**Kick-off: prosthetic swimming foot**

Orthopaedic workshops are asking for one foot that their patients can walk on to the water and then swim with. They will fit it under their own pylons and inside their own foot shells. We plan 1,200 a year. It is a premium product: cost matters less than safety and weight.

**Function.** The ankle locks for walking and locks again at 70 degrees of pointed toe for swimming. The user changes over with one hand, without tools and with the foot unloaded, using no more than 30 N. The user must be able to tell whether it is locked, and it must not release in walking. Free play at the ankle stays under 1 degree. The heel should cushion and the forefoot should spring.

**Loads.** The user weighs up to 116 kg. Proof loads are 2,900 N on the heel and 2,600 N under the ball of the foot. Proof and cyclic tests follow ISO 10328.

**Size and mass.** The foot serves sizes 26 to 28 cm. Without its shell it may be 255 mm long, 90 mm wide and 135 mm high to the top of the connector. Target mass is 542 g without the shell.

**Connection.** The top is the standard male pyramid for a four-screw receiver: 18 mm across its top, four faces leaning 15 degrees, 11.5 mm high, on a dome of 26 mm radius.

**Environment.** Sea water, chlorinated pools, sand and sun. The user must be able to rinse the foot, and we must be able to renew the ankle's wearing parts.

**Making it.** We are a medium-sized prosthetics maker with machining, grinding, composites, moulding, sheet work, printing and assembly. Casting, forging, coating and standard parts come from outside suppliers.

**Design reasoning**

**What the loads do at the ankle**

I start with the levers, because the proof loads mean little until I know where they act. In a foot of this size the heel strikes about 47 mm behind the pylon's centre line, and the ball lies about 121 mm ahead of it. The heel load therefore turns the ankle with 2,900 N × 0.047 m = 136 N·m, toward pointed toe. The forefoot load turns it the other way with 2,600 N × 0.121 m = 315 N·m. The ankle has to hold both, yet let go for a finger.

A friction brake would give any angle, but the brief wants only two. With two faces at 15 mm mean radius and a friction of 0.15, holding 136 N·m takes 30 kN of clamping, which no hand can set. I choose a hinge with a positive lock at 0 and 70 degrees. There is no motor or cable; the user points the foot by hand.

**Sparing the lock**

If one lock pin held both directions at a radius of 16 mm, it would see 315 / 0.016 = 19.7 kN at toe-off. So the toe load goes elsewhere. The upper ankle body ends in a 13 mm tongue, which hangs in a fork on the lower body. The front of the tongue has a flat sole that rests on the fork's floor, on average 17 mm ahead of the hinge. It takes 315 / 0.017 = 18.5 kN, and the pivot pulls back with the difference, 18.5 − 2.6 = 16 kN.

In walking the lock then carries only the heel's moment, 136 / 0.016 = 8.5 kN. I estimate 280 MPa of bending in its head at that load. At 19.7 kN it would be about 650 MPa, past the 500 MPa yield of cold-drawn 316 stainless steel.

The radius of 16 mm leaves 3 mm of tongue between the 12 mm lock seats and the 14 mm bore for the bushes. A smaller radius would cost that wall and raise the force.

A tapered lock pin would take up the play in its seat. But walking would either feed it deeper until no finger could free it, or push it out. I use a parallel head, ground to 11.96 mm, in 12 mm bores. It stops on the floor of a seat 7 mm deep. The price is play: 0.04 mm in the guide and 0.04 mm in the seat over 16 mm is 0.29 degrees, and the pivot's 0.04 mm can bring it to 0.43.

The far cheek carries a pad that lengthens the guide to 10 mm. A 4.5 mm neck runs from the head through a curved slot in the tongue to a button on the near side. Pressing the button 7.6 mm clears the head from the tongue, and only the neck is left in the slot. Between positions the head rides on the tongue's side and the button stays in. At the next seat the spring returns it, which is the user's sign that the ankle is locked. The spring gives 11 N locked and 25 N pressed.

At 70 degrees the tongue's rear edge lands on the same floor, so the neck is never a stop.

**The pivot**

A solid 12 mm pin of 316 is pressed into both cheeks. The tongue turns on it in two greased phosphor bronze bushes. Each is backed over 5.8 mm, so the pressure is 16,000 / (2 × 12 × 5.8) = 115 MPa, which is acceptable because the hinge turns only unloaded. The bush flanges leave a 1 mm gap on each side, through which water and sand drain. A head and a DIN 471 circlip keep the pin in if the press fit loosens.

**Two springs that meet without a bolt**

A single plate bolted under the ankle would leave only 47 − 22 = 25 mm to bend between the ankle's base and the heel strike. I use two carbon/epoxy plates, so that the heel can bend over 90 mm. The keel runs from under the ankle to the toe. The heel plate is tied to it at the toe and runs back to the floor behind the ankle. A titanium leaf of the same size would weigh nearly three times as much.

The keel is 11 mm thick at its seat. At 72 mm ahead of the pylon it is about 6 mm thick and 61 mm wide, so the ball load gives 2,600 × 49 / (61 × 6² / 6) = 350 MPa. I estimate 580 MPa at worst if the load moves out under the toes, against 900 for the laminate.

Bolting the heel plate under the ankle would put an 11 mm hole in a plate 56 mm wide, and raise its net stress by 24 % before any concentration at the hole. Gluing it at the arch would put peel on the end of the glue. So its arch only bears on the keel, through a 1 mm liner of hard urethane rubber that is glued to the keel alone. An aramid band, wound wet round both plates, holds the front end. With the arch 43 mm ahead and the band 129 mm ahead, the band carries 2,900 × 90 / 86 = 3 kN.

At the rear of the arch the heel plate is about 6 mm thick and 59 mm wide, and with both halves of the tail loaded sees at most 2,900 × 90 / (59 × 6² / 6) = 740 MPa; as the plate bends, it also bears on the liner further back, which shortens the lever. The laminate bears 1,200. A split lets the two halves of the tail follow uneven ground; with the load on one half, I estimate a local peak of 900 MPa at its end.

**Joining carbon to titanium**

One M10 bolt, square to the keel's 11-degree seat, holds the ankle. Prying on the 22 mm radius of the base is 315 / 0.022 = 14 kN; 40 N·m with threadlocker gives about 25 kN. A stepped titanium cup sinks the bolt head flush and spreads its load in the laminate. A phenolic shim keeps the ankle body off the carbon, and a dowel stops the ankle turning.

**Keeping sand out**

A silicone bellows snaps into a groove on each body. When the foot is pointed its rear folds must close into 7.2 mm. Eight flanks of 0.8 mm stack to 6.4 mm, which leaves 0.8 mm to spare if they fold flat. The front is drawn over the walking stop, and is 1.1 mm thick. The bellows isn't watertight: two holes under the lowest fold let the user rinse and drain the lock.

**Making and assembling**

At 1,200 a year, moulds pay and forging dies don't. The plates are laid up from prepreg and cured in heated matched moulds, with 1 degree of draft. Both ankle bodies are turned and milled from titanium bar, pocketed where the load is low. Pins and bushes are turned, and the pins' fits are ground. The liner and bellows are pressed in moulds. A TPU toe cap is moulded over the plates and band; behind it the plates and liner make one smooth side for 3 mm, on which the mould closes. Bolt, dowel, circlip and twine are bought.

The cup and liner are glued to the keel. The ankle is assembled with its lock, then bolted on. Only then does the heel plate go on, so it needs no access hole. Band, toe cap and bellows follow. For service the bellows comes off, the button is unscrewed and the lock pin drawn out, because its neck runs through the tongue. Then the circlip comes off and the pivot is pressed out. The lower body stays on the keel for good.

**Check against the brief**

The model that follows doesn't have the changes I still call for below. They must be made before its release.

- Length 230 mm, width just under 80 mm over the bellows, height 122.5 mm: met. Fit in the workshops' shells of 26 to 28 cm: not shown. The plates and the bellows must be checked against the insides of those shells.
- Pyramid 18 mm across its top, with faces at 15 degrees and 11.5 mm high, on a dome of 26 mm radius: met. Locked positions at 0 and 70 degrees: met by the metal parts; that the bellows folds flat enough at 70 is to be tested.
- Button force: to be tested. The spring takes 25 of the 30 N at full stroke, and the user must also push in the bellows.
- Changing over with one hand: to be tested, because the button is pressed through the rubber.
- Telling whether it is locked: missed. The bellows hides the button, which can only be felt through the rubber, so the foot must show on its outside whether the pin is home. How it can do so has to be worked out.
- Play, 0.43 degrees at the drawn sizes, or at most 0.57 with the head tilted in its guide, against 1: met. That leaves at least 0.12 mm at the lock for tolerances.
- Mass: missed. I estimate 640 g against 542, of which the two ankle bodies and their fittings are over half. At least 98 g must come off, and how much of that the strength of grade 5 lets the bodies shed has to be worked out. For the rest I ask the buyer: may the foot weigh more?
- Proof strength: met by my sums. The pyramid's neck is 14.3 mm square and sees 315,000 / (14.3³ / 6) = 650 MPa. Grade 2 titanium yields near 275, so the upper body is of annealed Ti-6Al-4V, which is grade 5, at 830. The lower body's floor sees 18,500 / (5 × 13) = 285 MPa under the sole, so it is of the stronger titanium too. The plates are of carbon/epoxy, because bakelite would break in use: the keel sees at most 580 MPa of the 900 it bears, and the heel plate 900 of 1,200.
- ISO 10328 proof and cyclic tests: to be tested. Shear between plies at the band's rear corners and at the end of the split is my chief worry, and I still have to calculate it.
- No release in walking: missed. Heel load grips the lock by friction, but toe load leaves it free, so a knock on the button then meets only the spring, and the user could fall. The button needs a catch that blocks it until a finger moves the catch aside, still with one hand and within 30 N. Whether it fits under the bellows and can be moved through the rubber is still open.
- Cushioning and spring: to be tested. I expect about 8 mm at the heel and 10 mm at the toe under 1,230 N, which is stiff, above all for lighter users; they need thinner lay-ups, which aren't designed yet.
- Salt, chlorine, sun and rinsing: to be tested. Sand: missed, because sand in a seat holds the pin out until it is rinsed, and the ankle may then fold at the next heel strike. This hazard stays open: a way to keep the seats clear of sand must be found before release.
- Renewing the wearing parts: met for pivot, bushes, lock pin and bellows; missed for the lock's guide and the fork's floor, which belong to the lower body. Once either is worn, the user needs a new foot. The guide must get a sleeve and the floor a plate, both replaceable with the ankle apart; the metal left around them has to be worked out.
- Cost: not costed.

design.py (build123d, millimetres) builds the pieces and their assembly, and ends with product, the parts list, where each made piece names the folder of its shop programs. Its other words: bodies: what moves as one, the first standing still; joins: how the copies of a body hold; joints: a tree, each at 0 in the pose drawn; after: joints that move first; holds_by: the pair that keeps a setting, or hand, or load; stops: copies that meet at the end of a range; springs: their two ends; order: each copy with the way it comes from, and how far; show: about six seconds of the product at work; slings: cloth or cord fast to two bodies; in_place: wound, tied or threaded where it sits; carries: the load of its use; yearly: how many are made in a year; spec: the ratings, loads, sizes and flows of such a product.

FILE: design.py
"""Walking and swimming prosthetic foot: two carbon springs under a titanium ankle that a push button locks at 0 and 70 degrees."""

import math
from functools import cache

from build123d import *


# The toe points to -y and the hinge lies along x. Ankle heights count from the hinge, plate heights from the floor.
HINGE_Z = 66.5
SWIM_ANGLE = 70
USER_KG = 116
HEEL_PROOF, FOREFOOT_PROOF = 2900, 2600
LEAD_IN = 0.5  # at the mouths of bores and of the fork, and on the end of the load washer's hub
SHORT_LEAD = 0.3  # where the bearing length counts

# Outline of both plates, seen from above
BALL_Y = -121  # the widest place
BALL_HALF = 32.4
TOE_LENGTH = 46  # from the ball to the plates' tip
TOE_RADIUS = 27
HEEL_HALF = 26.6
HEEL_STRIKE = 47  # where the tail touches the floor
SIDE_TAPER = math.degrees(math.atan2(BALL_HALF - HEEL_HALF, HEEL_STRIKE - BALL_Y))
DRAFT = 1
PLATE_EDGE = 0.8

# Lay-up of both plates: carbon/epoxy prepreg, symmetric about the middle, where the plies are dropped to form the taper.
# Each face is one ply of 2 x 2 twill. Under it the fibres run from toe to heel, with a ply of twill at 45 degrees at even steps.
PLY = 0.2
KEEL_BIAS = 2  # 75 GPa and 900 MPa in bending: 1230 N lifts the toe 10 mm
HEEL_BIAS = 5  # 100 GPa and 1200 MPa: 1230 N lifts the heel 8 mm
CURE_CELSIUS, CURE_BAR, CURE_MINUTES = 140, 7, 45

# Keel: a flat, sloping seat at the rear, thinning toward the toe. Curves are (y, z).
SEAT_SLOPE = 11
SEAT_Z = 38.5  # on the pylon's centre line
SEAT_FRONT = -23
KEEL_THICK = 11
KEEL_REAR = 48
KEEL_CORNER = 19
KEEL_TOP = [(-172, 13.1), (-147, 11.3), (-117, 11.1), (-100, 12.9), (-83, 16.3), (-66, 20.8), (-49, 25.9), (-32, 31.6)]
KEEL_TOE = [(-172, 10.3), (-147, 7.6), (-114, 6.1)]  # the underside's arc in the toe cap
KEEL_UNDER = [(-92, 8.2), (-72, 12.9)]
ARCH_FRONT, ARCH_REAR = -55, -43  # between these the heel plate's arch runs parallel to the seat

# Liner: a urethane wear face under the keel, flush with its edges. The heel plate only bears on it, so no glue is peeled.
LINER_THICK, LINER_REAR, LINER_CORNER = 1, -22, 4

# Heel plate: tied to the keel at the toe and free behind it. Its arch rocks on the liner, and its tail is split and upturned.
ARCH_PRELOAD = 0.2  # the arch is sprung so far against the liner, and doesn't slap
HEEL_DIP = [(-92, 6.8), (-72, 11.5)]  # the top face between the toe and the arch
HEEL_TOP = [(-27, 19.7), (-14, 18.4), (-2, 15.8), (10, 12.6), (23, 8.9), (36, 5.4), (47, 4.2), (63, 5.6)]
HEEL_UNDER = [(-172, 6.4), (-147, 2.9), (-117, 1), (-104, 0.9), (-92, 1.8), (-76, 5.1), (-61, 9.1), (-43, 12.1), (-27, 13.2), (-11, 11.8), (3, 8.8), (21, 4.2), (36, 0.9)]
HEEL_LIFT = 1.4  # of the tail's end
HEEL_REAR = 61
HEEL_CORNER = 15
SPLIT_WIDTH = 8
SPLIT_END = 44  # close to where the heel strikes, so that the whole width carries a load on one half of the tail

# Toe wrap: aramid twine wound round both plates, in a shallow seat with round corners and ramped ends.
# At the heel's proof load the arch presses with 5.4 kN, and the wrap holds the toe shut against 3 kN: 430 MPa at its rear edge, of 1400.
WRAP_THICK = 0.8
WRAP_SEAT = [(-138, 30.6, 1.8, 11.4, 0.5), (-136, 30.2, 2.2, 10.6, 3), (-122, 32, 1.5, 10.6, 3), (-120, 32.8, 0.8, 11.4, 0.5)]  # (y, half width, under, top, corner)

# Toe cap
CAP_REAR = -119
SHUT_OFF = 3  # for this length behind the cap, plates and liner make one smooth side, on which its mould closes
CAP_WALL = 2
CAP_TOP = [(-172, 15), (-147, 12.7), (-110, 12.5)]
CAP_UNDER = [(-172, 4.6), (BALL_Y, 0), (2 * BALL_Y + 172, 4.6)]
CAP_TOP_EDGE, CAP_UNDER_EDGE, CAP_REAR_EDGE = 2.2, 1.5, 1

# Both ankle bodies
ANKLE_D = 44
GROOVE_D = 41
RIB = 1.5  # between each groove and the joint
GROOVE_EDGE = 0.4

# Upper body. Male pyramid of the modular prosthetic system: 18 mm, faces at 15 degrees, for a four-screw receiver.
PYRAMID_TOP = 56
PYRAMID_WIDTH = 18
PYRAMID_LEAN = 15
PYRAMID_ROOT = 4
STEM_D = 21  # turned off the pyramid's corners
STEM_EDGE, STEM_ROOT = 1.2, 2
DOME_TOP = 44.5
DOME_RADIUS = 26
RIM_TOP = 36
UPPER_GROOVE = (28, 34.5)
TONGUE_TOP = UPPER_GROOVE[0] - RIB
TONGUE_THICK = 13
TONGUE_ROOT = 1.5
TONGUE_LEAN, TONGUE_KNEE = 10, 12  # its front edge leans in down to this height, and then out again to the sole
KNEE_RADIUS = 8
NOSE_RADIUS = 11
SOLE_FRONT, SOLE_REAR = -19.5, -14.5  # the walking stop, which carries toe load into the fork's floor
SOLE_EDGE = 1.5  # the bellows slides over it
SWIM_STOP = 10  # the rear edge lands on the floor from this far behind the hinge
HOLLOWS = [(10.5, 13.5, 0), (7, 11.5, 10), (7, 11.5, -10)]  # (d, x, y) under the dome, each side of the tongue
HOLLOW_DEPTH = 11

# Lower body
FORK_D = 42.5
FORK_FLATS = 28
FORK_GAP = 15.1  # 0.1 more than the tongue and two flanges
FORK_FOOT = -14.5
FORK_FLOOR = -12  # between the cheeks
FORK_ROOT = 1
CHEEK_RISE = 4  # the centre of the cheeks' round top
PAD_HEIGHT, PAD_EDGE = 3.5, 8.2  # on the far cheek, from this far beyond the hinge: it lengthens the lock pin's guide
LOWER_GROOVE = (-21.5, FORK_FOOT - RIB)
POCKET_RADIUS, POCKET_SWEEP, POCKET_WIDTH, POCKET_DEPTH = 13, 100, 10, 10  # in the base, each side of the bolt
CHEEK = (FORK_FLATS - FORK_GAP) / 2
PAD_X = -FORK_FLATS / 2 - PAD_HEIGHT

# Pivot: a solid pin, pressed into both cheeks and kept there by its head and a circlip, in two greased bronze bushes. It turns only without load.
# At the forefoot's proof load it carries 16 kN: 115 MPa in the bushes and 350 MPa of bending at most.
PIVOT_D = 12
PIVOT_END_D = 11.9  # the near cheek's bore, whose land on the pin passes through the bushes
PIVOT_PLAY, PIVOT_PRESS = 0.04, 0.03  # the play is what is left with the bushes pressed in
PIVOT_HEAD_D, PIVOT_HEAD = 14, 1  # stops on the far cheek
PILOT_D, PILOT_DEPTH = 7, 4.5  # a cup in each end for the press's pilot, which stops short of the shear planes
BUSH_OD, BUSH_PRESS, BUSH_LENGTH, BUSH_FLANGE_D, BUSH_FLANGE = 14, 0.04, 6.4, 18, 1
BUSH_CLOSURE = 0.03  # pressing closes a bush by this much, so it is bored that much over the pivot's size
CLIP_GROOVE_D, CLIP_GROOVE, CLIP_EDGE = 11.5, 1.1, 0.8  # the groove of DIN 471 12 x 1, and the shaft beyond it
CLIP_THICK, CLIP_BACK, CLIP_GAP, CLIP_LUG, CLIP_LUG_WIDTH, CLIP_HOLE = 1, 1.8, 3.3, 3.3, 3.4, 1.7  # the ring as fitted
CLIP_ROOM = 0.1  # from the near cheek to the groove
PIVOT_TIP_D = 11.89  # beyond the groove: it slips through the near cheek and pilots the press land
CLIP_X = FORK_FLATS / 2 + CLIP_ROOM

# Lock: a pin whose parallel head slides into one of two bored seats in the tongue and stops on its floor, so that no load feeds it in or out.
# The head alone carries the load; the neck only pushes it. With the foot unloaded, the finger works against the spring alone.
# At the heel's proof load it carries 8.5 kN: 200 MPa in the seat and 280 MPa of bending.
LOCK_RADIUS = 16
LOCK_ANGLE = 28  # behind the pylon's centre line
LOCK_D, LOCK_PLAY = 12, 0.04  # in the guide and in both seats
LOCK_DEPTH = 7  # of a seat
STROKE = LOCK_DEPTH + 0.6  # frees the tongue wherever it floats in the fork
NECK_D, NECK_ROOT, SLOT_WIDTH = 4.5, 0.25, 5
NECK_HOLE = 6  # in the near cheek: it stays clear of the neck when heel load tilts the head in its guide
STUD_THREAD, STUD_LENGTH, STUD_RELIEF, STUD_RELIEF_D = 3, 6, 1.1, 2.3
DRIVER_SLOT = 1.5  # wide and deep
HEAD_HOLLOW_D, HEAD_HOLLOW = 8, 7.5  # saves weight
BUTTON_D = 12
BUTTON_CROWN, BUTTON_EDGE = 2, 1
BUTTON_HUB_D, BUTTON_HUB, HUB_EDGE = 8.4, 9.3, 0.2
BUTTON_TAPPED, BUTTON_DRILLED = 7, 8.2
WELL_D, WELL_DEPTH = 12, 5.2  # the spring's seat in the near cheek
SPRING_D, SPRING_WIRE, SPRING_COILS, SPRING_FREE = 10.8, 1, 5, 23  # 11 N locked, 25 N pressed
SPRING_FITTED = STROKE + BUTTON_HUB
WELL_X = FORK_FLATS / 2 - WELL_DEPTH
BUTTON_X = WELL_X + STROKE
LOCK_HEAD = LOCK_DEPTH - TONGUE_THICK / 2 - PAD_X  # this and the next along the pin, whose end is flush with the pad
STUD_ROOT = BUTTON_X - PAD_X

# Foot bolt, square to the seat and flush with the keel's underside. 40 N m with threadlocker gives 25 kN, against 14 kN of prying at proof load.
# It goes in before the heel plate and is never loosened; for service the ankle parts at its pivot.
BOLT_THREAD, BOLT_LENGTH, BOLT_HEAD_D, BOLT_HEAD, BOLT_KEY, BOLT_SOCKET = 10, 20, 16, 6, 7, 4.5  # DIN 7984 M10 x 20
BOLT_HOLE, BOLT_RECESS = 11, 16.5
WASHER_D, WASHER_FLANGE, WASHER_HUB_D, WASHER_LENGTH = 26, 3, 20, 9
WASHER_PLAY = 0.2  # filled with epoxy
DOWEL_D, DOWEL_LENGTH, DOWEL_Y = 4, 10, 17  # ISO 2338 4 x 10
DOWEL_SEAT, DOWEL_DEPTH, DOWEL_DRILLED = 3.97, 5.5, 6  # a press fit in the base
DOWEL_HOLE, DOWEL_BLIND = 4.1, 4.5  # in the keel, which shuts the dowel in
SHIM_D, SHIM_THICK = 45, 0.5  # keeps the titanium off the carbon

# Bellows. Its folds fan out toward the rear, where they close up as the foot is pointed.
# Each ring is (radius, y, z, tilt, bend): the centre line of a crest (bend > 0) or of a valley (bend < 0).
FRONT_WALL = 1.1  # where it is drawn over the walking stop
REAR_WALL = 0.8  # the eight rear flanks stack lower than the 7.2 between upper cuff and keel in the swimming position
CREST_EXTRA = 0.7  # more wall in the crests, to keep the folds round under water
BAND_STEPS = 6
CUFF_SQUEEZE = 2  # on the grooves' diameter: 5% of stretch, 18% of the cuff's thickness
CUFF_ROOM = 23  # the radius at which the folds leave the cuffs, inside
TOP_CUFF = [(22.7, 0, 32.3, 0, 2.2), (26.2, 0, 29.8, 0, -1.2)]
FOLDS = [(30.2, 4, 22.5, 2.5, 3.5), (31.3, 5, 17.1, 2.5, -1), (35.6, 5.5, 11.6, 2, 3.8), (33.5, 6.4, 5.5, -1, -1),
         (36, 5.5, -0.7, -4, 3.6), (30, 4, -5.5, -4, -1), (31.1, 4.8, -10, -3, 3)]
BOTTOM_CUFF = [(26.6, 0, -17.3, -3, -1.3), (23, 0, -19.4, 0, 2.1)]
SEAM_WIDTH, SEAM_HEIGHT = 0.5, 0.2  # the mould line down each side
DRAIN_D, DRAIN_RADIUS, DRAIN_ANGLE = 2.5, 28, 20  # two holes under the lowest fold, at the rear, to drain and rinse the lock

CARBIDE_POINT = 140
TAP_DRILL = {3: 2.5, 10: 8.5}
PITCH = {3: 0.5, 10: 1.5}
BASE = (Align.CENTER, Align.CENTER, Align.MIN)


def sin(degrees):
    return math.sin(math.radians(degrees))


def cos(degrees):
    return math.cos(math.radians(degrees))


def tan(degrees):
    return math.tan(math.radians(degrees))


def polar(radius, angle):
    """(y, z) at an angle behind the upright."""
    return radius * sin(angle), radius * cos(angle)


def seat_plane(depth=0, z=0):
    """The keel's seat, or a plane that far below it, with its origin on the bolt; z is where the piece's origin lies."""
    return Plane((0, 0, SEAT_Z - z), x_dir=(1, 0, 0), z_dir=(0, -sin(SEAT_SLOPE), cos(SEAT_SLOPE))).offset(-depth)


def on_seat(y, depth=0):
    """(y, z) on the keel's seat, or that far below it."""
    return y, SEAT_Z + y * tan(SEAT_SLOPE) - depth / cos(SEAT_SLOPE)


def at_dowel(plane):
    """A plane of the seat with its origin moved from the bolt to the dowel."""
    return plane.shift_origin(plane.from_local_coords((0, DOWEL_Y)))


def across(x, at=(0, 0), way=1):
    """A plane square to the hinge through (y, z), which looks along way."""
    return Plane((x, *at), x_dir=(0, 1, 0), z_dir=(way, 0, 0))


def bore(mouth, d, depth, lead=LEAD_IN, point=180):
    """The room of a hole behind the plane mouth, with its lead-in and the point of the drill."""
    wall = [(d / 2, -depth), (d / 2, -lead), (d / 2 + lead, 0)]
    with BuildPart(mode=Mode.PRIVATE) as room:
        with BuildSketch(Plane.XZ):
            Polygon((0, 0), (0, -depth - d / 2 * tan(90 - point / 2)), *dict.fromkeys(wall), align=None)
        revolve(axis=Axis.Z)
    return room.part.moved(mouth.location)


LOCK_AT = polar(LOCK_RADIUS, LOCK_ANGLE)
SEAT_ANGLES = (LOCK_ANGLE, LOCK_ANGLE - SWIM_ANGLE)  # walking, swimming
ALONG_SEAT = (cos(SEAT_SLOPE), sin(SEAT_SLOPE))


def plate_outline(rear, corner, grow=0):
    """The plates from above: a toe of three arcs, straight tapering sides and two round corners."""
    half, length, tip = BALL_HALF + grow, TOE_LENGTH + grow, TOE_RADIUS + grow
    flank = (half**2 - tip**2 + (length - tip) ** 2) / (2 * (half - tip))
    turn = math.degrees(math.atan2(length - tip, flank - half))
    nose = (tip * cos(turn), BALL_Y - length + tip - tip * sin(turn))
    widest = (half - flank * (1 - cos(SIDE_TAPER)), BALL_Y + flank * sin(SIDE_TAPER))
    side_y = rear - corner * (1 - sin(SIDE_TAPER))
    side = (widest[0] - (side_y - widest[1]) * tan(SIDE_TAPER), side_y)
    end = (side[0] - corner * cos(SIDE_TAPER), rear)
    with BuildSketch(mode=Mode.PRIVATE) as outline:
        with BuildLine():
            ThreePointArc((-nose[0], nose[1]), (0, BALL_Y - length), nose)
            for s in (1, -1):
                RadiusArc((s * nose[0], nose[1]), (s * widest[0], widest[1]), -s * flank)
                Line((s * widest[0], widest[1]), (s * side[0], side[1]))
                RadiusArc((s * side[0], side[1]), (s * end[0], end[1]), -s * corner)
            Line(end, (-end[0], end[1]))
        make_face()
    return outline.sketch.face()


def plate_prism(rear, corner, rear_lean):
    """The outline drawn up through the plate with the mould's draft; rear is (y, z) of the end's lower edge."""
    levels = (-1, HINGE_Z)
    return Solid.make_loft([plate_outline(rear[0] - (z - rear[1]) * tan(rear_lean), corner, -z * tan(DRAFT)).outer_wire().moved(Pos(0, 0, z)) for z in levels], ruled=True)


def keel_underside():
    toe = Edge.make_three_point_arc(*KEEL_TOE)
    arch = on_seat(ARCH_FRONT, KEEL_THICK)
    rise = Edge.make_spline([Vector(p) for p in (KEEL_TOE[-1], *KEEL_UNDER, arch)], tangents=[toe % 1, Vector(ALONG_SEAT)])
    return [toe, rise, Edge.make_line(arch, on_seat(KEEL_REAR + 2, KEEL_THICK))]


def heel_underside():
    sole = Edge.make_spline([Vector(p) for p in (*HEEL_UNDER, (HEEL_STRIKE, 0))], tangents=[Vector(cos(10), -sin(10)), Vector(1, 0)])
    return [sole, Edge.make_tangent_arc((HEEL_STRIKE, 0), (1, 0), (HEEL_TOP[-1][0], HEEL_LIFT))]


def heel_top():
    toe = Edge.make_three_point_arc(*((y, z - LINER_THICK) for y, z in KEEL_TOE))
    front, rear = (Vector(on_seat(y, KEEL_THICK)) + Vector(0, ARCH_PRELOAD - LINER_THICK) for y in (ARCH_FRONT, ARCH_REAR))
    dip = Edge.make_spline([toe @ 1, *map(Vector, HEEL_DIP), front], tangents=[toe % 1, Vector(ALONG_SEAT)])
    tail = Edge.make_spline([rear, *map(Vector, HEEL_TOP)], tangents=[Vector(ALONG_SEAT), heel_underside()[-1] % 1])
    return [toe, dip, Edge.make_line(front, rear), tail]


def side_view(top, under):
    """The area between two curves that run from the toe to the rear."""
    with BuildSketch(mode=Mode.PRIVATE) as area:
        with BuildLine():
            add(top + under)
            Line(top[0] @ 0, under[0] @ 0)
            Line(top[-1] @ 1, under[-1] @ 1)
        make_face()
    return area.sketch


def upper_rim(part):
    """The edges between a plate's top and its sides."""
    tops = [f for f in part.faces() if f.normal_at().Z > 0.7]
    return [e for f in tops for e in f.edges() if sum(any(e.is_same(o) for o in t.edges()) for t in tops) == 1]


def wrap_body(rows):
    """A solid through sections round both plates, given like those of the wrap's seat."""
    with BuildPart(mode=Mode.PRIVATE) as body:
        for y, half, under, top, corner in rows:
            with BuildSketch(Plane.XZ.offset(-y)):
                with Locations((0, (under + top) / 2)):
                    RectangleRounded(2 * half, top - under, corner)
        loft(ruled=True)
    return body.part


def wrap_groove():
    """What the wrap's seat takes from the plates and the liner."""
    front, rear = WRAP_SEAT[0][0], WRAP_SEAT[-1][0]
    with BuildPart(mode=Mode.PRIVATE) as groove:
        with Locations((0, (front + rear) / 2)):
            Box(4 * BALL_HALF, rear - front, SEAT_Z)
        add(wrap_body(WRAP_SEAT), mode=Mode.SUBTRACT)
    return groove.part


@cache
def keel_blank():
    """The keel as it leaves the mould."""
    with BuildPart() as keel:
        with BuildSketch(Plane.YZ):
            with BuildLine():
                add(under := keel_underside())
                Spline(*KEEL_TOP, on_seat(SEAT_FRONT), tangents=[(cos(6), -sin(6)), ALONG_SEAT])
                Polyline(on_seat(SEAT_FRONT), on_seat(KEEL_REAR + 2), under[-1] @ 1)
                Line(KEEL_TOP[0], KEEL_TOE[0])
            make_face()
        extrude(amount=BALL_HALF + 2, both=True)
        add(plate_prism(on_seat(KEEL_REAR, KEEL_THICK), KEEL_CORNER, SEAT_SLOPE), mode=Mode.INTERSECT)
        fillet(upper_rim(keel.part), PLATE_EDGE)
        add(wrap_groove(), mode=Mode.SUBTRACT)
    return keel.part


def make_keel():
    with BuildPart() as keel:
        add(keel_blank())
        with Locations(seat_plane(KEEL_THICK).reverse()):
            Hole(BOLT_HOLE / 2)
            Hole((WASHER_HUB_D + WASHER_PLAY) / 2, WASHER_LENGTH)
        add(bore(seat_plane(KEEL_THICK).reverse(), WASHER_D + WASHER_PLAY, WASHER_FLANGE), mode=Mode.SUBTRACT)
        add(bore(at_dowel(seat_plane()), DOWEL_HOLE, DOWEL_BLIND, point=CARBIDE_POINT), mode=Mode.SUBTRACT)
    return keel.part


@cache
def make_heel_plate():
    square_end = Plane.XZ.offset(-CAP_REAR - SHUT_OFF)  # ahead of it the upper edge stays square, against the liner
    with BuildPart() as heel:
        with BuildSketch(Plane.YZ):
            add(side_view(heel_top(), heel_underside()))
        extrude(amount=BALL_HALF + 2, both=True)
        add(plate_prism((HEEL_REAR, HEEL_LIFT), HEEL_CORNER, DRAFT), mode=Mode.INTERSECT)
        toe = heel.part.split(square_end, Keep.TOP)
        split(bisect_by=square_end, keep=Keep.BOTTOM)
        fillet(ShapeList(upper_rim(heel.part)).sort_by(Axis.Y)[1:], PLATE_EDGE)
        add(toe)
        add(wrap_groove(), mode=Mode.SUBTRACT)
        with BuildSketch(Plane.XY.offset(-1)):
            SlotCenterPoint((0, HEEL_REAR), (0, SPLIT_END), SPLIT_WIDTH)
        extrude(amount=SEAT_Z, taper=-DRAFT, mode=Mode.SUBTRACT)
    return heel.part


@cache
def make_liner():
    with BuildPart() as liner:
        with BuildSketch(Plane.YZ):
            add(side_view(keel_underside(), [edge.moved(Pos(0, -LINER_THICK)) for edge in keel_underside()]))
        extrude(amount=BALL_HALF + 2, both=True)
        add(plate_prism(on_seat(LINER_REAR, KEEL_THICK), LINER_CORNER, DRAFT), mode=Mode.INTERSECT)
        add(wrap_groove(), mode=Mode.SUBTRACT)
    return liner.part


def toe_wrap_skin():
    """The wrap's outside, which thins out toward both edges."""
    front, rear = WRAP_SEAT[1:-1]
    full = [(y + way * WRAP_THICK, half + WRAP_THICK, under - WRAP_THICK, top + WRAP_THICK, corner + WRAP_THICK)
            for way, (y, half, under, top, corner) in ((1, front), (-1, rear))]
    return wrap_body([front, *full, rear])


def make_toe_wrap():
    with BuildPart() as wrap:
        add(toe_wrap_skin())
        add(wrap_body(WRAP_SEAT[1:-1]), mode=Mode.SUBTRACT)
    return wrap.part


def toe_cap_skin():
    """The toe cap's outside."""
    with BuildPart() as cap:
        with BuildSketch(Plane.YZ):
            with BuildLine():
                ThreePointArc(*CAP_TOP)
                ThreePointArc(*CAP_UNDER)
                Line(CAP_TOP[0], CAP_UNDER[0])
                Line(CAP_TOP[-1], CAP_UNDER[-1])
            make_face()
        extrude(amount=BALL_HALF + 2 * CAP_WALL, both=True)
        with BuildSketch(Plane.XY.offset(-1)):
            add(plate_outline(HEEL_REAR, HEEL_CORNER, CAP_WALL))
        extrude(amount=SEAT_Z, mode=Mode.INTERSECT)
        for way, radius in ((1, CAP_TOP_EDGE), (-1, CAP_UNDER_EDGE)):
            face = max(cap.faces(), key=lambda f: way * f.normal_at().Z)
            fillet(face.edges().sort_by(Axis.Y)[:-1], radius)
        split(bisect_by=Plane.XZ.offset(-CAP_REAR))
        fillet(cap.faces().filter_by(Plane.XZ)[0].edges(), CAP_REAR_EDGE)
    return cap.part


def make_toe_cap():
    with BuildPart() as cap:
        add(toe_cap_skin())
        add(toe_wrap_skin(), mode=Mode.SUBTRACT)
        add(keel_blank(), mode=Mode.SUBTRACT)
        add(make_heel_plate(), mode=Mode.SUBTRACT)
        add(make_liner(), mode=Mode.SUBTRACT)
    return cap.part


def groove_outline(groove):
    """(radius, z) down through a cuff's groove, whose edges are broken."""
    rim, floor, (low, high) = ANKLE_D / 2, GROOVE_D / 2, groove
    return [(rim, high + GROOVE_EDGE), (rim - GROOVE_EDGE, high), (floor, high), (floor, low), (rim - GROOVE_EDGE, low), (rim, low - GROOVE_EDGE)]


def upper_outline():
    """The turned outline of the upper body as (radius, z), from the edge of the dome's flat top down to the tongue's sole."""
    rim = ANKLE_D / 2
    centre = RIM_TOP - math.sqrt(DOME_RADIUS**2 - rim**2)
    flat = math.sqrt(DOME_RADIUS**2 - (DOME_TOP - centre) ** 2)
    return [(flat, DOME_TOP), (rim, RIM_TOP), *groove_outline(UPPER_GROOVE), (rim, FORK_FLOOR)]


def tangent(point, side, radius=NOSE_RADIUS, centre=(0, 0)):
    """Where a line from (y, z) touches a circle: the tongue's nose, if no other is given."""
    y, z = point[0] - centre[0], point[1] - centre[1]
    touch = polar(radius, math.degrees(math.atan2(y, z) + side * math.acos(radius / math.hypot(y, z))))
    return centre[0] + touch[0], centre[1] + touch[1]


def on_swim_stop(y):
    """The point of the tongue's rear edge that comes level with the fork's floor at y in the swimming position."""
    return y * cos(SWIM_ANGLE) - FORK_FLOOR * sin(SWIM_ANGLE), y * sin(SWIM_ANGLE) + FORK_FLOOR * cos(SWIM_ANGLE)


def tongue_outline():
    """(y, z) from the front corner under the dome, round the sole and the nose, and up the swimming stop to the rear corner."""
    knee = (-ANKLE_D / 2 + (TONGUE_TOP - TONGUE_KNEE) * tan(TONGUE_LEAN), TONGUE_KNEE)
    toe = tangent(knee, -1, SOLE_EDGE, (SOLE_FRONT, FORK_FLOOR + SOLE_EDGE))
    heel, stop = (SOLE_REAR, FORK_FLOOR), on_swim_stop(SWIM_STOP)
    rear = on_swim_stop((TONGUE_TOP - FORK_FLOOR * cos(SWIM_ANGLE)) / sin(SWIM_ANGLE))
    return [(-ANKLE_D / 2, TONGUE_TOP), knee, toe, (SOLE_FRONT, FORK_FLOOR), heel, tangent(heel, -1), tangent(stop, 1), stop, rear]


def pyramid_root():
    """(y, z) of the centre of the radius at the foot of a pyramid face."""
    z = DOME_TOP + PYRAMID_ROOT
    return PYRAMID_WIDTH / 2 - (PYRAMID_TOP - z) * tan(PYRAMID_LEAN) + PYRAMID_ROOT / cos(PYRAMID_LEAN), z


def make_upper_body():
    turned, tongue, reach = upper_outline(), tongue_outline(), ANKLE_D
    with BuildPart() as body:
        with BuildSketch(Plane.XZ) as section:
            with BuildLine():
                Polyline(*turned[1:], (0, FORK_FLOOR), (0, PYRAMID_TOP), (STEM_D / 2, PYRAMID_TOP), (STEM_D / 2, DOME_TOP), turned[0])
                RadiusArc(turned[0], turned[1], DOME_RADIUS)
            make_face()
            root, edge = section.vertices().filter_by(lambda v: abs(v.X - STEM_D / 2) < 0.01).sort_by(Axis.Y)
            fillet(edge, STEM_EDGE)
            fillet(section.vertices().sort_by_distance(root)[0], STEM_ROOT)
        revolve(axis=Axis.Z)
        for plane in (Plane.YZ, Plane.XZ):  # the pyramid's four faces
            with BuildSketch(plane) as relief:
                foot = PYRAMID_WIDTH / 2 - (PYRAMID_TOP - DOME_TOP) * tan(PYRAMID_LEAN)
                Polygon((foot, DOME_TOP), (reach, DOME_TOP), (reach, PYRAMID_TOP), (PYRAMID_WIDTH / 2, PYRAMID_TOP), align=None)
                fillet(relief.vertices().sort_by(Axis.X)[0], PYRAMID_ROOT)
                mirror(about=Plane.YZ)
            extrude(amount=reach, both=True, mode=Mode.SUBTRACT)
        with BuildSketch(Plane.XZ) as flank:  # the tongue's flanks
            with Locations((TONGUE_THICK / 2, TONGUE_TOP)):
                Rectangle(reach, 2 * reach, align=(Align.MIN, Align.MAX))
            fillet(flank.vertices().group_by(Axis.X)[0].sort_by(Axis.Y)[-1], TONGUE_ROOT)
            mirror(about=Plane.YZ)
        extrude(amount=reach, both=True, mode=Mode.SUBTRACT)
        with BuildSketch(Plane.YZ) as edges:  # its edges, both stops and the nose
            with BuildLine():
                Polyline(*tongue[:3])
                RadiusArc(tongue[2], tongue[3], -SOLE_EDGE)
                Polyline(*tongue[3:6])
                RadiusArc(tongue[5], tongue[6], -NOSE_RADIUS)
                Polyline(*tongue[6:], (reach, TONGUE_TOP), (reach, -reach), (-reach, -reach), (-reach, TONGUE_TOP), tongue[0])
            make_face()
            fillet(edges.vertices().sort_by_distance(tongue[1])[0], KNEE_RADIUS)
        extrude(amount=reach, both=True, mode=Mode.SUBTRACT)
        for way in (1, -1):  # the bushes' bore
            add(bore(across(way * TONGUE_THICK / 2, way=way), BUSH_OD, TONGUE_THICK, SHORT_LEAD), mode=Mode.SUBTRACT)
        for angle in SEAT_ANGLES:  # the walking and the swimming seat
            add(bore(across(-TONGUE_THICK / 2, polar(LOCK_RADIUS, angle), -1), LOCK_D, LOCK_DEPTH, SHORT_LEAD), mode=Mode.SUBTRACT)
        with BuildSketch(Plane.YZ):  # the slot for the lock pin's neck
            SlotArc(Edge.make_circle(LOCK_RADIUS, start_angle=0, end_angle=SWIM_ANGLE), SLOT_WIDTH, rotation=90 - LOCK_ANGLE)
        extrude(amount=TONGUE_THICK, both=True, mode=Mode.SUBTRACT)
        for d, x, y in HOLLOWS:
            for way in (1, -1):
                add(bore(Plane((way * x, y, TONGUE_TOP - 1)).reverse(), d, HOLLOW_DEPTH + 1, 0, CARBIDE_POINT), mode=Mode.SUBTRACT)
    return body.part


def lower_outline():
    """The turned outline of the lower body as (radius, z), from the cheeks' top down past the base's front edge."""
    rim, fork = ANKLE_D / 2, FORK_D / 2
    foot = math.floor(on_seat(-rim)[1] - HINGE_Z)
    return [(fork, CHEEK_RISE + fork), (fork, FORK_FOOT), (rim, FORK_FOOT), *groove_outline(LOWER_GROOVE), (rim, foot)]


def far_flat(inset=0):
    """(y, z) round the far cheek's flat, or that far inside its walls: along the foot to the rear, and back along the pad's edge."""
    foot, edge, front = FORK_FOOT + inset, PAD_EDGE - inset, -ANKLE_D / 2 - inset
    return [(front, foot), ((edge - foot * cos(LOCK_ANGLE)) / sin(LOCK_ANGLE), foot), (front, (edge - front * sin(LOCK_ANGLE)) / cos(LOCK_ANGLE))]


def make_lower_body():
    turned, reach, cheek = lower_outline(), ANKLE_D, FORK_D / 2
    underside = seat_plane(-SHIM_THICK, HINGE_Z)
    with BuildPart() as body:
        with BuildSketch(Plane.XZ):
            Polygon(*turned[::-1], (0, turned[0][1]), (0, turned[-1][1]), align=None)
        revolve(axis=Axis.Z)
        split(bisect_by=underside)
        near, far = FORK_FLATS / 2, -FORK_FLATS / 2
        with BuildSketch(Plane.XZ) as gaps:  # the gap of the fork, the near flat and the pad's face
            with Locations((0, FORK_FLOOR), (near + FORK_GAP / 2, FORK_FOOT), (PAD_X - FORK_GAP / 2, FORK_FOOT)):
                Rectangle(FORK_GAP, reach, align=(Align.CENTER, Align.MIN))
            fillet(gaps.vertices().filter_by(lambda v: v.Y < 0), FORK_ROOT)
        extrude(amount=reach, both=True, mode=Mode.SUBTRACT)
        with BuildPart(mode=Mode.SUBTRACT) as relief:  # the far flat, below the pad
            with BuildSketch(Plane.YZ.offset(far)):
                Polygon(*far_flat(), align=None)
            extrude(amount=-FORK_GAP)
            fillet(relief.faces().sort_by(Axis.X)[-1].edges(), FORK_ROOT)
        with BuildSketch(Plane((0, 0, CHEEK_RISE))):  # the cheeks' round tops, with a lead-in for the bushes' flanges
            Polygon((-reach, cheek), (-FORK_GAP / 2 - LEAD_IN, cheek), (-FORK_GAP / 2 + LEAD_IN, cheek - 2 * LEAD_IN), (FORK_GAP / 2 - LEAD_IN, cheek - 2 * LEAD_IN),
                    (FORK_GAP / 2 + LEAD_IN, cheek), (reach, cheek), (reach, reach), (-reach, reach), align=None)
        revolve(axis=Axis((0, 0, CHEEK_RISE), (1, 0, 0)), revolution_arc=180, mode=Mode.SUBTRACT)
        add(bore(across(far, way=-1), PIVOT_D, near, SHORT_LEAD), mode=Mode.SUBTRACT)
        add(bore(across(FORK_GAP / 2, way=-1), PIVOT_END_D, near, SHORT_LEAD), mode=Mode.SUBTRACT)
        add(bore(across(PAD_X, LOCK_AT, -1), LOCK_D, near, SHORT_LEAD), mode=Mode.SUBTRACT)
        add(bore(across(near, LOCK_AT), WELL_D, WELL_DEPTH), mode=Mode.SUBTRACT)
        add(bore(across(near, LOCK_AT), NECK_HOLE, near, 0), mode=Mode.SUBTRACT)
        add(bore(underside.reverse(), BOLT_THREAD, BOLT_LENGTH), mode=Mode.SUBTRACT)
        add(bore(at_dowel(underside).reverse(), DOWEL_SEAT, DOWEL_DRILLED, point=CARBIDE_POINT), mode=Mode.SUBTRACT)
        with BuildSketch(underside):
            for side in (0, 180):
                SlotArc(Edge.make_circle(POCKET_RADIUS, start_angle=0, end_angle=POCKET_SWEEP), POCKET_WIDTH, rotation=side - POCKET_SWEEP / 2)
        extrude(amount=POCKET_DEPTH, mode=Mode.SUBTRACT)
    return body.part


def pivot_lands():
    """(d, z at its end) of the far press land, the journal, the near press land and the tip with its groove, from under the head."""
    groove = FORK_FLATS / 2 + CLIP_X
    return [(PIVOT_D + PIVOT_PRESS, CHEEK - SHORT_LEAD), (PIVOT_D - PIVOT_PLAY, CHEEK + FORK_GAP - SHORT_LEAD), (PIVOT_END_D + PIVOT_PRESS, groove),
            (PIVOT_TIP_D, groove + CLIP_GROOVE + CLIP_EDGE + SHORT_LEAD)]


def make_pivot_pin():
    """Along z; the head's underside lies on z = 0."""
    groove, tip = (end for _, end in pivot_lands()[-2:])
    with BuildPart() as pin:
        with Locations((0, 0, -PIVOT_HEAD)):
            Cylinder(PIVOT_HEAD_D / 2, PIVOT_HEAD, align=BASE)
        for d, end in pivot_lands():
            Cylinder(d / 2, end, align=BASE)
        ends = pin.edges().filter_by(GeomType.CIRCLE).sort_by(Axis.Z)
        chamfer([ends[0], ends[-1]], SHORT_LEAD)
        with BuildSketch(Plane.XY.offset(groove)):
            Circle(PIVOT_HEAD_D / 2)
            Circle(CLIP_GROOVE_D / 2, mode=Mode.SUBTRACT)
        extrude(amount=CLIP_GROOVE, mode=Mode.SUBTRACT)
        add(bore(Plane.XY.offset(-PIVOT_HEAD).reverse(), PILOT_D, PILOT_DEPTH, 0, CARBIDE_POINT), mode=Mode.SUBTRACT)
        add(bore(Plane.XY.offset(tip), PILOT_D, tip - FORK_FLATS + PILOT_DEPTH, 0, CARBIDE_POINT), mode=Mode.SUBTRACT)
    return pin.part


def make_pivot_circlip():
    """Sprung into its groove, along z from 0, with its gap at -y."""
    inner, lug = CLIP_GROOVE_D / 2, (CLIP_GAP + CLIP_LUG_WIDTH) / 2
    with BuildPart() as clip:
        with BuildSketch() as ring:
            with Locations((0, 0.2 * CLIP_BACK)):  # off centre: the ring thins toward its lugs
                Circle(inner + 0.8 * CLIP_BACK)
            with Locations((-lug, -0.6 * inner), (lug, -0.6 * inner)):
                Rectangle(CLIP_LUG_WIDTH, inner + CLIP_LUG, align=(Align.CENTER, Align.MAX))
            Circle(inner + CLIP_LUG, mode=Mode.INTERSECT)
            Circle(inner, mode=Mode.SUBTRACT)
            Rectangle(CLIP_GAP, inner + 2 * CLIP_LUG, align=(Align.CENTER, Align.MAX), mode=Mode.SUBTRACT)
            fillet(ring.vertices(), 0.15 * CLIP_BACK)
            down = math.sqrt((inner + CLIP_LUG - CLIP_HOLE) ** 2 - lug**2)
            with Locations((-lug, -down), (lug, -down)):  # for the pliers
                Circle(CLIP_HOLE / 2, mode=Mode.SUBTRACT)
        extrude(amount=CLIP_THICK)
    return clip.part


def make_lock_pin():
    """Along z, from the head's slotted end to the stud."""
    head, neck, stud = (LOCK_D - LOCK_PLAY) / 2, NECK_D / 2, STUD_THREAD / 2
    with BuildPart() as pin:
        Cylinder(head, LOCK_HEAD, align=BASE)
        Cylinder(neck, STUD_ROOT, align=BASE)
        Cylinder(STUD_RELIEF_D / 2, STUD_ROOT + STUD_RELIEF, align=BASE)
        with Locations((0, 0, STUD_ROOT + STUD_RELIEF)):
            Cylinder(stud, STUD_LENGTH - STUD_RELIEF, align=BASE)
        levels = pin.edges().filter_by(GeomType.CIRCLE).group_by(Axis.Z)
        chamfer([levels[k].sort_by(SortBy.RADIUS)[-1] for k in (0, 1, 4)], SHORT_LEAD)
        fillet(pin.edges().filter_by(lambda e: abs(e.center().Z - LOCK_HEAD) < 0.01).sort_by(SortBy.RADIUS)[0], NECK_ROOT)
        add(bore(Plane.XY.reverse(), HEAD_HOLLOW_D, HEAD_HOLLOW, 0, CARBIDE_POINT), mode=Mode.SUBTRACT)
        Box(DRIVER_SLOT, 2 * LOCK_D, 2 * DRIVER_SLOT, mode=Mode.SUBTRACT)
    return pin.part


def make_button():
    """Along z, from the hub's end to the crown."""
    with BuildPart() as button:
        Cylinder(BUTTON_HUB_D / 2, BUTTON_HUB, align=BASE)
        with Locations((0, 0, BUTTON_HUB)):
            Cylinder(BUTTON_D / 2, BUTTON_CROWN, align=BASE)
        chamfer(button.edges().sort_by(Axis.Z)[0], HUB_EDGE)
        fillet(button.edges().sort_by(Axis.Z)[-1], BUTTON_EDGE)
        add(bore(Plane.XY.reverse(), STUD_THREAD, BUTTON_TAPPED, 0), mode=Mode.SUBTRACT)
        add(bore(Plane.XY.reverse(), TAP_DRILL[STUD_THREAD], BUTTON_DRILLED, 0, point=CARBIDE_POINT), mode=Mode.SUBTRACT)
    return button.part


def make_spring():
    with BuildPart() as spring:
        Cylinder(SPRING_D / 2, SPRING_FITTED, align=BASE)
        Cylinder(SPRING_D / 2 - SPRING_WIRE, SPRING_FITTED, align=BASE, mode=Mode.SUBTRACT)
    return spring.part


def make_load_washer():
    """A cup that sinks the bolt's head and spreads its load over two steps in the laminate. Along z, from its flush face."""
    with BuildPart() as washer:
        Cylinder(WASHER_D / 2, WASHER_FLANGE, align=BASE)
        Cylinder(WASHER_HUB_D / 2, WASHER_LENGTH, align=BASE)
        chamfer(washer.edges().sort_by(Axis.Z)[-1], LEAD_IN)
        Hole(BOLT_HOLE / 2)
        add(bore(Plane.XY.reverse(), BOLT_RECESS, BOLT_HEAD), mode=Mode.SUBTRACT)
    return washer.part


def make_shim():
    with BuildPart() as shim:
        with BuildSketch():
            Circle(SHIM_D / 2)
            Circle(BOLT_HOLE / 2, mode=Mode.SUBTRACT)
            with Locations((0, DOWEL_Y)):
                Circle((DOWEL_HOLE + WASHER_PLAY) / 2, mode=Mode.SUBTRACT)
        extrude(amount=SHIM_THICK)
    return shim.part


def meridian(rings, side):
    """The outline down the front (side -1) or the rear (side 1) of a bellows: an arc round each ring, and a tangent on to the next."""
    centres = [Vector(0, y + side * r * cos(tilt), z + side * r * sin(tilt)) for r, y, z, tilt, _ in rings]
    bends = [ring[4] for ring in rings]
    facing = [90]
    for a, b, bend_a, bend_b in zip(centres, centres[1:], bends, bends[1:]):
        facing.append(math.degrees(math.atan2(side * (b.Y - a.Y), a.Z - b.Z) + math.acos((bend_a - bend_b) / (b - a).length)) - 90)
    facing.append(-90)
    edges, last = [], None
    for centre, bend, start, end in zip(centres, bends, facing, facing[1:]):
        arc = [centre + Vector(0, side * cos(turn), sin(turn)) * bend for turn in (start, (start + end) / 2, end)]
        edges += [Edge.make_line(last, arc[0])] if last else []
        edges += [Edge.make_three_point_arc(*arc)] if bend else []
        last = arc[-1]
    return edges


def hoop(front, rear):
    """The circle round the bellows from a point on its front outline to one on its rear outline."""
    return Wire.make_circle((rear - front).length / 2, Plane((front + rear) / 2, x_dir=(1, 0, 0), z_dir=Vector(1, 0, 0).cross(rear - front)))


def bellows_body(front_rings, rear_rings):
    """A solid of bands, one lofted for each crest, flank and valley."""
    bands = []
    for front, rear in zip(meridian(front_rings, -1), meridian(rear_rings, 1)):
        steps = 1 if front.geom_type == GeomType.LINE else BAND_STEPS
        bands.append([hoop(front @ (k / steps), rear @ (k / steps)) for k in range(steps + 1)])
    return Solid(Shell([Face(bands[0][0]), *(Shell.make_loft(band).face() for band in bands), Face(bands[-1][-1])])).fix()


def at_side(front, rear):
    """(x, z) where a hoop passes the hinge."""
    point = front + (rear - front) * (front.Y / (front.Y - rear.Y))
    return math.sqrt((point - front).length * (rear - point).length), point.Z


def mould_line(rings):
    """A ridge that follows the folds down each side."""
    bends = [Edge.make_three_point_arc(*(at_side(front @ t, rear @ t) for t in (0, 0.5, 1)))
             for front, rear in zip(meridian(rings, -1)[::2], meridian(rings, 1)[::2])]
    outer, inner = ([[bend @ t + (bend % t).rotate(Axis.Z, 90) * height for t in (0.02, 0.5, 0.98)] for bend in bends] for height in (SEAM_HEIGHT, -SEAM_HEIGHT))
    arcs = outer + [arc[::-1] for arc in inner[::-1]]
    with BuildPart(mode=Mode.PRIVATE) as ridge:
        with BuildSketch(Plane.XZ):
            with BuildLine():
                for arc, onward in zip(arcs, arcs[1:] + arcs[:1]):
                    ThreePointArc(*arc)
                    Line(arc[-1], onward[0])
            make_face()
            mirror(about=Plane.YZ)
        extrude(amount=SEAM_WIDTH / 2, both=True)
    return ridge.part


@cache
def bellows_skin():
    rings = TOP_CUFF + FOLDS + BOTTOM_CUFF
    return bellows_body(rings, rings) + mould_line(rings)


def inner_rings(wall):
    folds = [(r - (CREST_EXTRA if bend > 0 else 0), y, z, tilt, bend - wall) for r, y, z, tilt, bend in FOLDS]
    return [(CUFF_ROOM, 0, UPPER_GROOVE[0], 0, 0), *folds, (CUFF_ROOM, 0, LOWER_GROOVE[1], 0, 0)]


@cache
def bellows_room():
    return bellows_body(inner_rings(FRONT_WALL), inner_rings(REAR_WALL))


def drains():
    """The rooms of the two holes, upright through the lowest flank."""
    with BuildPart(mode=Mode.PRIVATE) as holes:
        with BuildSketch(Plane.XY.offset(LOWER_GROOVE[0])):
            with PolarLocations(DRAIN_RADIUS, 2, 90 - DRAIN_ANGLE, 2 * DRAIN_ANGLE, endpoint=True):
                Circle(DRAIN_D / 2)
        extrude(amount=FORK_FLOOR - LOWER_GROOVE[0])
    return holes.part


def make_bellows():
    with BuildPart() as bellows:
        add(bellows_skin())
        add(bellows_room(), mode=Mode.SUBTRACT)
        Hole((GROOVE_D - CUFF_SQUEEZE) / 2)
        add(drains(), mode=Mode.SUBTRACT)
    return bellows.part


def make_bush():
    """At its free sizes; the flange's underside lies on z = 0."""
    with BuildPart() as bush:
        with Locations((0, 0, -BUSH_LENGTH)):
            Cylinder((BUSH_OD + BUSH_PRESS) / 2, BUSH_LENGTH, align=BASE)
        chamfer(bush.edges().sort_by(Axis.Z)[0], SHORT_LEAD)
        Cylinder(BUSH_FLANGE_D / 2, BUSH_FLANGE, align=BASE)
        add(bore(Plane.XY.offset(BUSH_FLANGE), PIVOT_D + BUSH_CLOSURE, BUSH_LENGTH + BUSH_FLANGE, SHORT_LEAD), mode=Mode.SUBTRACT)
    return bush.part


def make_foot_bolt():
    """The head's underside lies on z = 0."""
    with BuildPart() as bolt:
        Cylinder(BOLT_HEAD_D / 2, BOLT_HEAD, align=BASE)
        with Locations((0, 0, -BOLT_LENGTH)):
            Cylinder(BOLT_THREAD / 2, BOLT_LENGTH, align=BASE)
        ends = bolt.edges().filter_by(GeomType.CIRCLE).sort_by(Axis.Z)
        chamfer([ends[0], ends[-1]], BOLT_THREAD / 10)
        with BuildSketch(Plane.XY.offset(BOLT_HEAD)):
            RegularPolygon(BOLT_KEY / 2, 6, major_radius=False)
        extrude(amount=-BOLT_SOCKET, mode=Mode.SUBTRACT)
    return bolt.part


def make_dowel():
    with BuildPart() as dowel:
        Cylinder(DOWEL_D / 2, DOWEL_LENGTH, align=BASE)
        chamfer(dowel.edges().filter_by(GeomType.CIRCLE), DOWEL_D / 10)
    return dowel.part

ANKLE = Pos(0, 0, HINGE_Z)

if __name__ == "__main__":
    bush = make_bush()
    assembly = Compound(children=[
        Location() * make_keel(),  # Keel-1
        Location() * make_heel_plate(),  # Heel plate-1
        Location() * make_liner(),  # Liner-1
        Location() * make_toe_wrap(),  # Toe wrap-1
        Location() * make_toe_cap(),  # Toe cap-1
        seat_plane().location * make_shim(),  # Shim-1
        ANKLE * make_lower_body(),  # Lower body-1
        seat_plane(DOWEL_LENGTH - DOWEL_DEPTH - SHIM_THICK).location * Pos(0, DOWEL_Y) * make_dowel(),  # Dowel-1
        seat_plane(KEEL_THICK).location * make_load_washer(),  # Load washer-1
        seat_plane(KEEL_THICK - BOLT_HEAD).reverse().location * make_foot_bolt(),  # Foot bolt-1
        ANKLE * make_upper_body(),  # Upper body-1
        *[ANKLE * across(way * TONGUE_THICK / 2, way=way).location * bush for way in (1, -1)],  # Bush
        ANKLE * across(-FORK_FLATS / 2).location * make_pivot_pin(),  # Pivot pin-1
        ANKLE * across(CLIP_X + CLIP_GROOVE - CLIP_THICK).location * make_pivot_circlip(),  # Pivot circlip-1
        ANKLE * across(PAD_X, LOCK_AT).location * make_lock_pin(),  # Lock pin-1
        ANKLE * across(WELL_X, LOCK_AT).location * make_spring(),  # Button spring-1
        ANKLE * across(BUTTON_X, LOCK_AT).location * make_button(),  # Button-1
        ANKLE * make_bellows(),  # Bellows-1
    ])

LOCK_Y, LOCK_Z = LOCK_AT[0], HINGE_Z + LOCK_AT[1]
SEAT_UP, SEAT_DOWN = ([0, -way * sin(SEAT_SLOPE), way * cos(SEAT_SLOPE)] for way in (1, -1))

product = {
    "name": "Prosthetic swimming foot",
    "yearly": 1200,
    "pieces": {
        # The plates are carbon/epoxy to the lay-ups above. At proof load the keel sees 380 MPa, or 580 with the load under the toes;
        # the heel plate sees 600, or 760 with the load on one half of the tail and then 900 at the end of the split.
        "Keel": {"folder": "keel", "material": "carbon fibre", "finish": "#2e2f34 paint"},
        "Heel plate": {"folder": "heel_plate", "material": "carbon fibre", "finish": "#2e2f34 paint"},
        "Liner": {"folder": "liner", "material": "rubber", "finish": "black rubber"},
        "Toe wrap": {"bought": "aramid twine 3160 dtex, untwisted, wound wet in urethane resin to a band of 30 turns", "material": "aramid", "finish": "#b89b3a plastic", "grams": 2},
        "Toe cap": {"folder": "toe_cap", "material": "TPU", "finish": "#202128 plastic"},
        # Both ankle bodies are of annealed bar (yield 830 MPa): the pyramid's neck sees 650 at proof load.
        "Upper body": {"folder": "upper_body", "material": "titanium grade 5", "finish": "stainless steel"},
        "Lower body": {"folder": "lower_body", "material": "titanium grade 5", "finish": "stainless steel"},
        "Load washer": {"folder": "load_washer", "material": "titanium grade 2", "finish": "stainless steel"},
        # Pins and bushes are of cold-drawn bar for sea water (yield 500 MPa in the steel, 350 in the bronze), and go in with PTFE grease.
        "Bush": {"folder": "bush", "material": "phosphor bronze", "finish": "bronze"},
        "Pivot pin": {"folder": "pivot_pin", "material": "stainless steel 316", "finish": "stainless steel"},
        "Lock pin": {"folder": "lock_pin", "material": "stainless steel 316", "finish": "stainless steel",
                     "threads": [{"male": True, "d": STUD_THREAD, "pitch": PITCH[STUD_THREAD], "from": [0, 0, STUD_ROOT + STUD_RELIEF], "to": [0, 0, STUD_ROOT + STUD_LENGTH]}]},
        "Button": {"folder": "button", "material": "titanium grade 2", "finish": "stainless steel",
                   "threads": [{"male": False, "d": STUD_THREAD, "pitch": PITCH[STUD_THREAD], "from": [0, 0, 0], "to": [0, 0, BUTTON_TAPPED]}]},
        "Button spring": {"folder": "button_spring", "material": "stainless steel 316", "finish": "stainless steel"},
        "Shim": {"folder": "shim", "material": "phenolic laminate", "finish": "black plastic"},
        # High-tear silicone rubber of 60 Shore A, which fills the thin wall and bears salt, chlorine and sun
        "Bellows": {"folder": "bellows", "material": "silicone", "finish": "black rubber"},
        "Foot bolt": {"bought": "low head socket screw DIN 7984 M10 x 20, titanium grade 5", "material": "titanium grade 5", "finish": "stainless steel", "grams": 11,
                      "threads": [{"male": True, "d": BOLT_THREAD, "pitch": PITCH[BOLT_THREAD], "from": [0, 0, 0], "to": [0, 0, -BOLT_LENGTH]}]},
        "Pivot circlip": {"bought": "shaft circlip DIN 471 12 x 1, groove 11.5 x 1.1, stainless A4", "material": "stainless steel 316", "finish": "stainless steel", "grams": 0.5},
        "Dowel": {"bought": "ISO2338 4x10", "material": "stainless steel 316", "finish": "stainless steel"},
    },
    "bodies": {"foot": ["Keel-1"], "shank": ["Upper body-1", "Bush-1", "Bush-2"], "lock": ["Lock pin-1", "Button-1"]},
    # The foot bolt and the button go on with threadlocker, which also seals the base.
    "joins": [
        ["Liner-1", "Keel-1", "glue"],
        ["Toe wrap-1", "Keel-1", "tie"],
        ["Toe wrap-1", "Heel plate-1", "tie"],
        ["Load washer-1", "Keel-1", "glue"],
        ["Toe cap-1", "Keel-1", "overmould"],
        ["Toe cap-1", "Heel plate-1", "overmould"],
        ["Dowel-1", "Lower body-1", "press"],
        ["Pivot pin-1", "Lower body-1", "press"],
        ["Pivot circlip-1", "Pivot pin-1", "snap"],
        ["Bush-1", "Upper body-1", "press"],
        ["Bush-2", "Upper body-1", "press"],
        ["Bellows-1", "Lower body-1", "snap"],
    ],
    "joints": [
        {"name": "button", "type": "slide", "on": "foot", "moves": "lock", "at": [BUTTON_X, LOCK_Y, LOCK_Z], "axis": [-1, 0, 0], "range": [0, STROKE]},
        {"name": "ankle", "type": "hinge", "on": "foot", "moves": "shank", "at": [0, 0, HINGE_Z], "axis": [-1, 0, 0], "range": [0, SWIM_ANGLE],
         "after": {"button": STROKE}, "holds_by": ["Lock pin-1", "Upper body-1"]},
    ],
    "stops": [
        {"joint": "button", "at": 0, "between": ["Lock pin-1", "Upper body-1"]},
        {"joint": "button", "at": STROKE, "between": ["Button-1", "Lower body-1"]},
        {"joint": "ankle", "at": 0, "between": ["Upper body-1", "Lower body-1"]},
        {"joint": "ankle", "at": SWIM_ANGLE, "between": ["Upper body-1", "Lower body-1"]},
    ],
    "springs": [{"copy": "Button spring-1", "from": ["foot", [WELL_X, LOCK_Y, LOCK_Z]], "to": ["lock", [WELL_X + SPRING_FITTED, LOCK_Y, LOCK_Z]]}],
    "slings": [["Bellows-1", "foot", "shank"]],
    "order": [
        {"put": ["Keel-1"]},
        {"put": ["Load washer-1"], "from": SEAT_DOWN, "travel": 20},
        {"put": ["Liner-1"], "from": [0, 0, -1], "travel": 30},
        {"group": "tongue", "steps": [
            {"put": ["Upper body-1"]},
            {"put": ["Bush-1"], "from": [1, 0, 0], "travel": 25},
            {"put": ["Bush-2"], "from": [-1, 0, 0], "travel": 25},
        ]},
        {"group": "ankle", "steps": [
            {"put": ["Lower body-1"]},
            {"put": ["Dowel-1"], "from": SEAT_DOWN, "travel": 15},
            {"put": ["@tongue"], "from": [0, 0, 1], "travel": 50},
            {"put": ["Pivot pin-1"], "from": [-1, 0, 0], "travel": 45},
            {"put": ["Pivot circlip-1"], "from": [1, 0, 0], "travel": 15},
            {"put": ["Lock pin-1"], "from": [-1, 0, 0], "travel": 50},
            {"put": ["Button spring-1"], "from": [1, 0, 0], "travel": 20},
            {"put": ["Button-1"], "from": [1, 0, 0], "travel": 20},
        ]},
        {"put": ["Shim-1"], "from": SEAT_UP, "travel": 15},
        {"put": ["@ankle"], "from": SEAT_UP, "travel": 25},
        {"put": ["Foot bolt-1"], "from": SEAT_DOWN, "travel": 30},
        {"put": ["Heel plate-1"], "from": [0, 0, -1], "travel": 30},
        {"put": ["Toe wrap-1"], "in_place": "wound"},
        {"put": ["Toe cap-1"], "in_place": "poured"},  # injected round the wrapped plates
        {"put": ["Bellows-1"], "from": [0, 0, 1], "travel": 85},
    ],
    "show": [
        {"move": {"button": STROKE}, "seconds": 0.5},
        {"move": {"ankle": SWIM_ANGLE}, "seconds": 1.6},
        {"move": {"button": 0}, "seconds": 0.7},
        {"move": {"button": STROKE}, "seconds": 0.7},
        {"move": {"ankle": 0}, "seconds": 1.6},
        {"move": {"button": 0}, "seconds": 0.5},
    ],
    "carries": [{"on": ["Upper body-1"], "newtons": round(USER_KG * 9.81)}],
    "spec": {
        "grams": 542,
        "work": [{"drive": "button", "by": "finger", "out": "button", "travel": STROKE}],
        # Proof loads, on the heel's tail and under the ball
        "loads": [{"on": "Heel plate-1", "newtons": HEEL_PROOF, "way": [0, 0, 1], "at": [HEEL_HALF / 2, HEEL_STRIKE, 0]},
                  {"on": "Toe cap-1", "newtons": FOREFOOT_PROOF, "way": [0, 0, 1], "at": [0, BALL_Y, 0]}],
    },
}
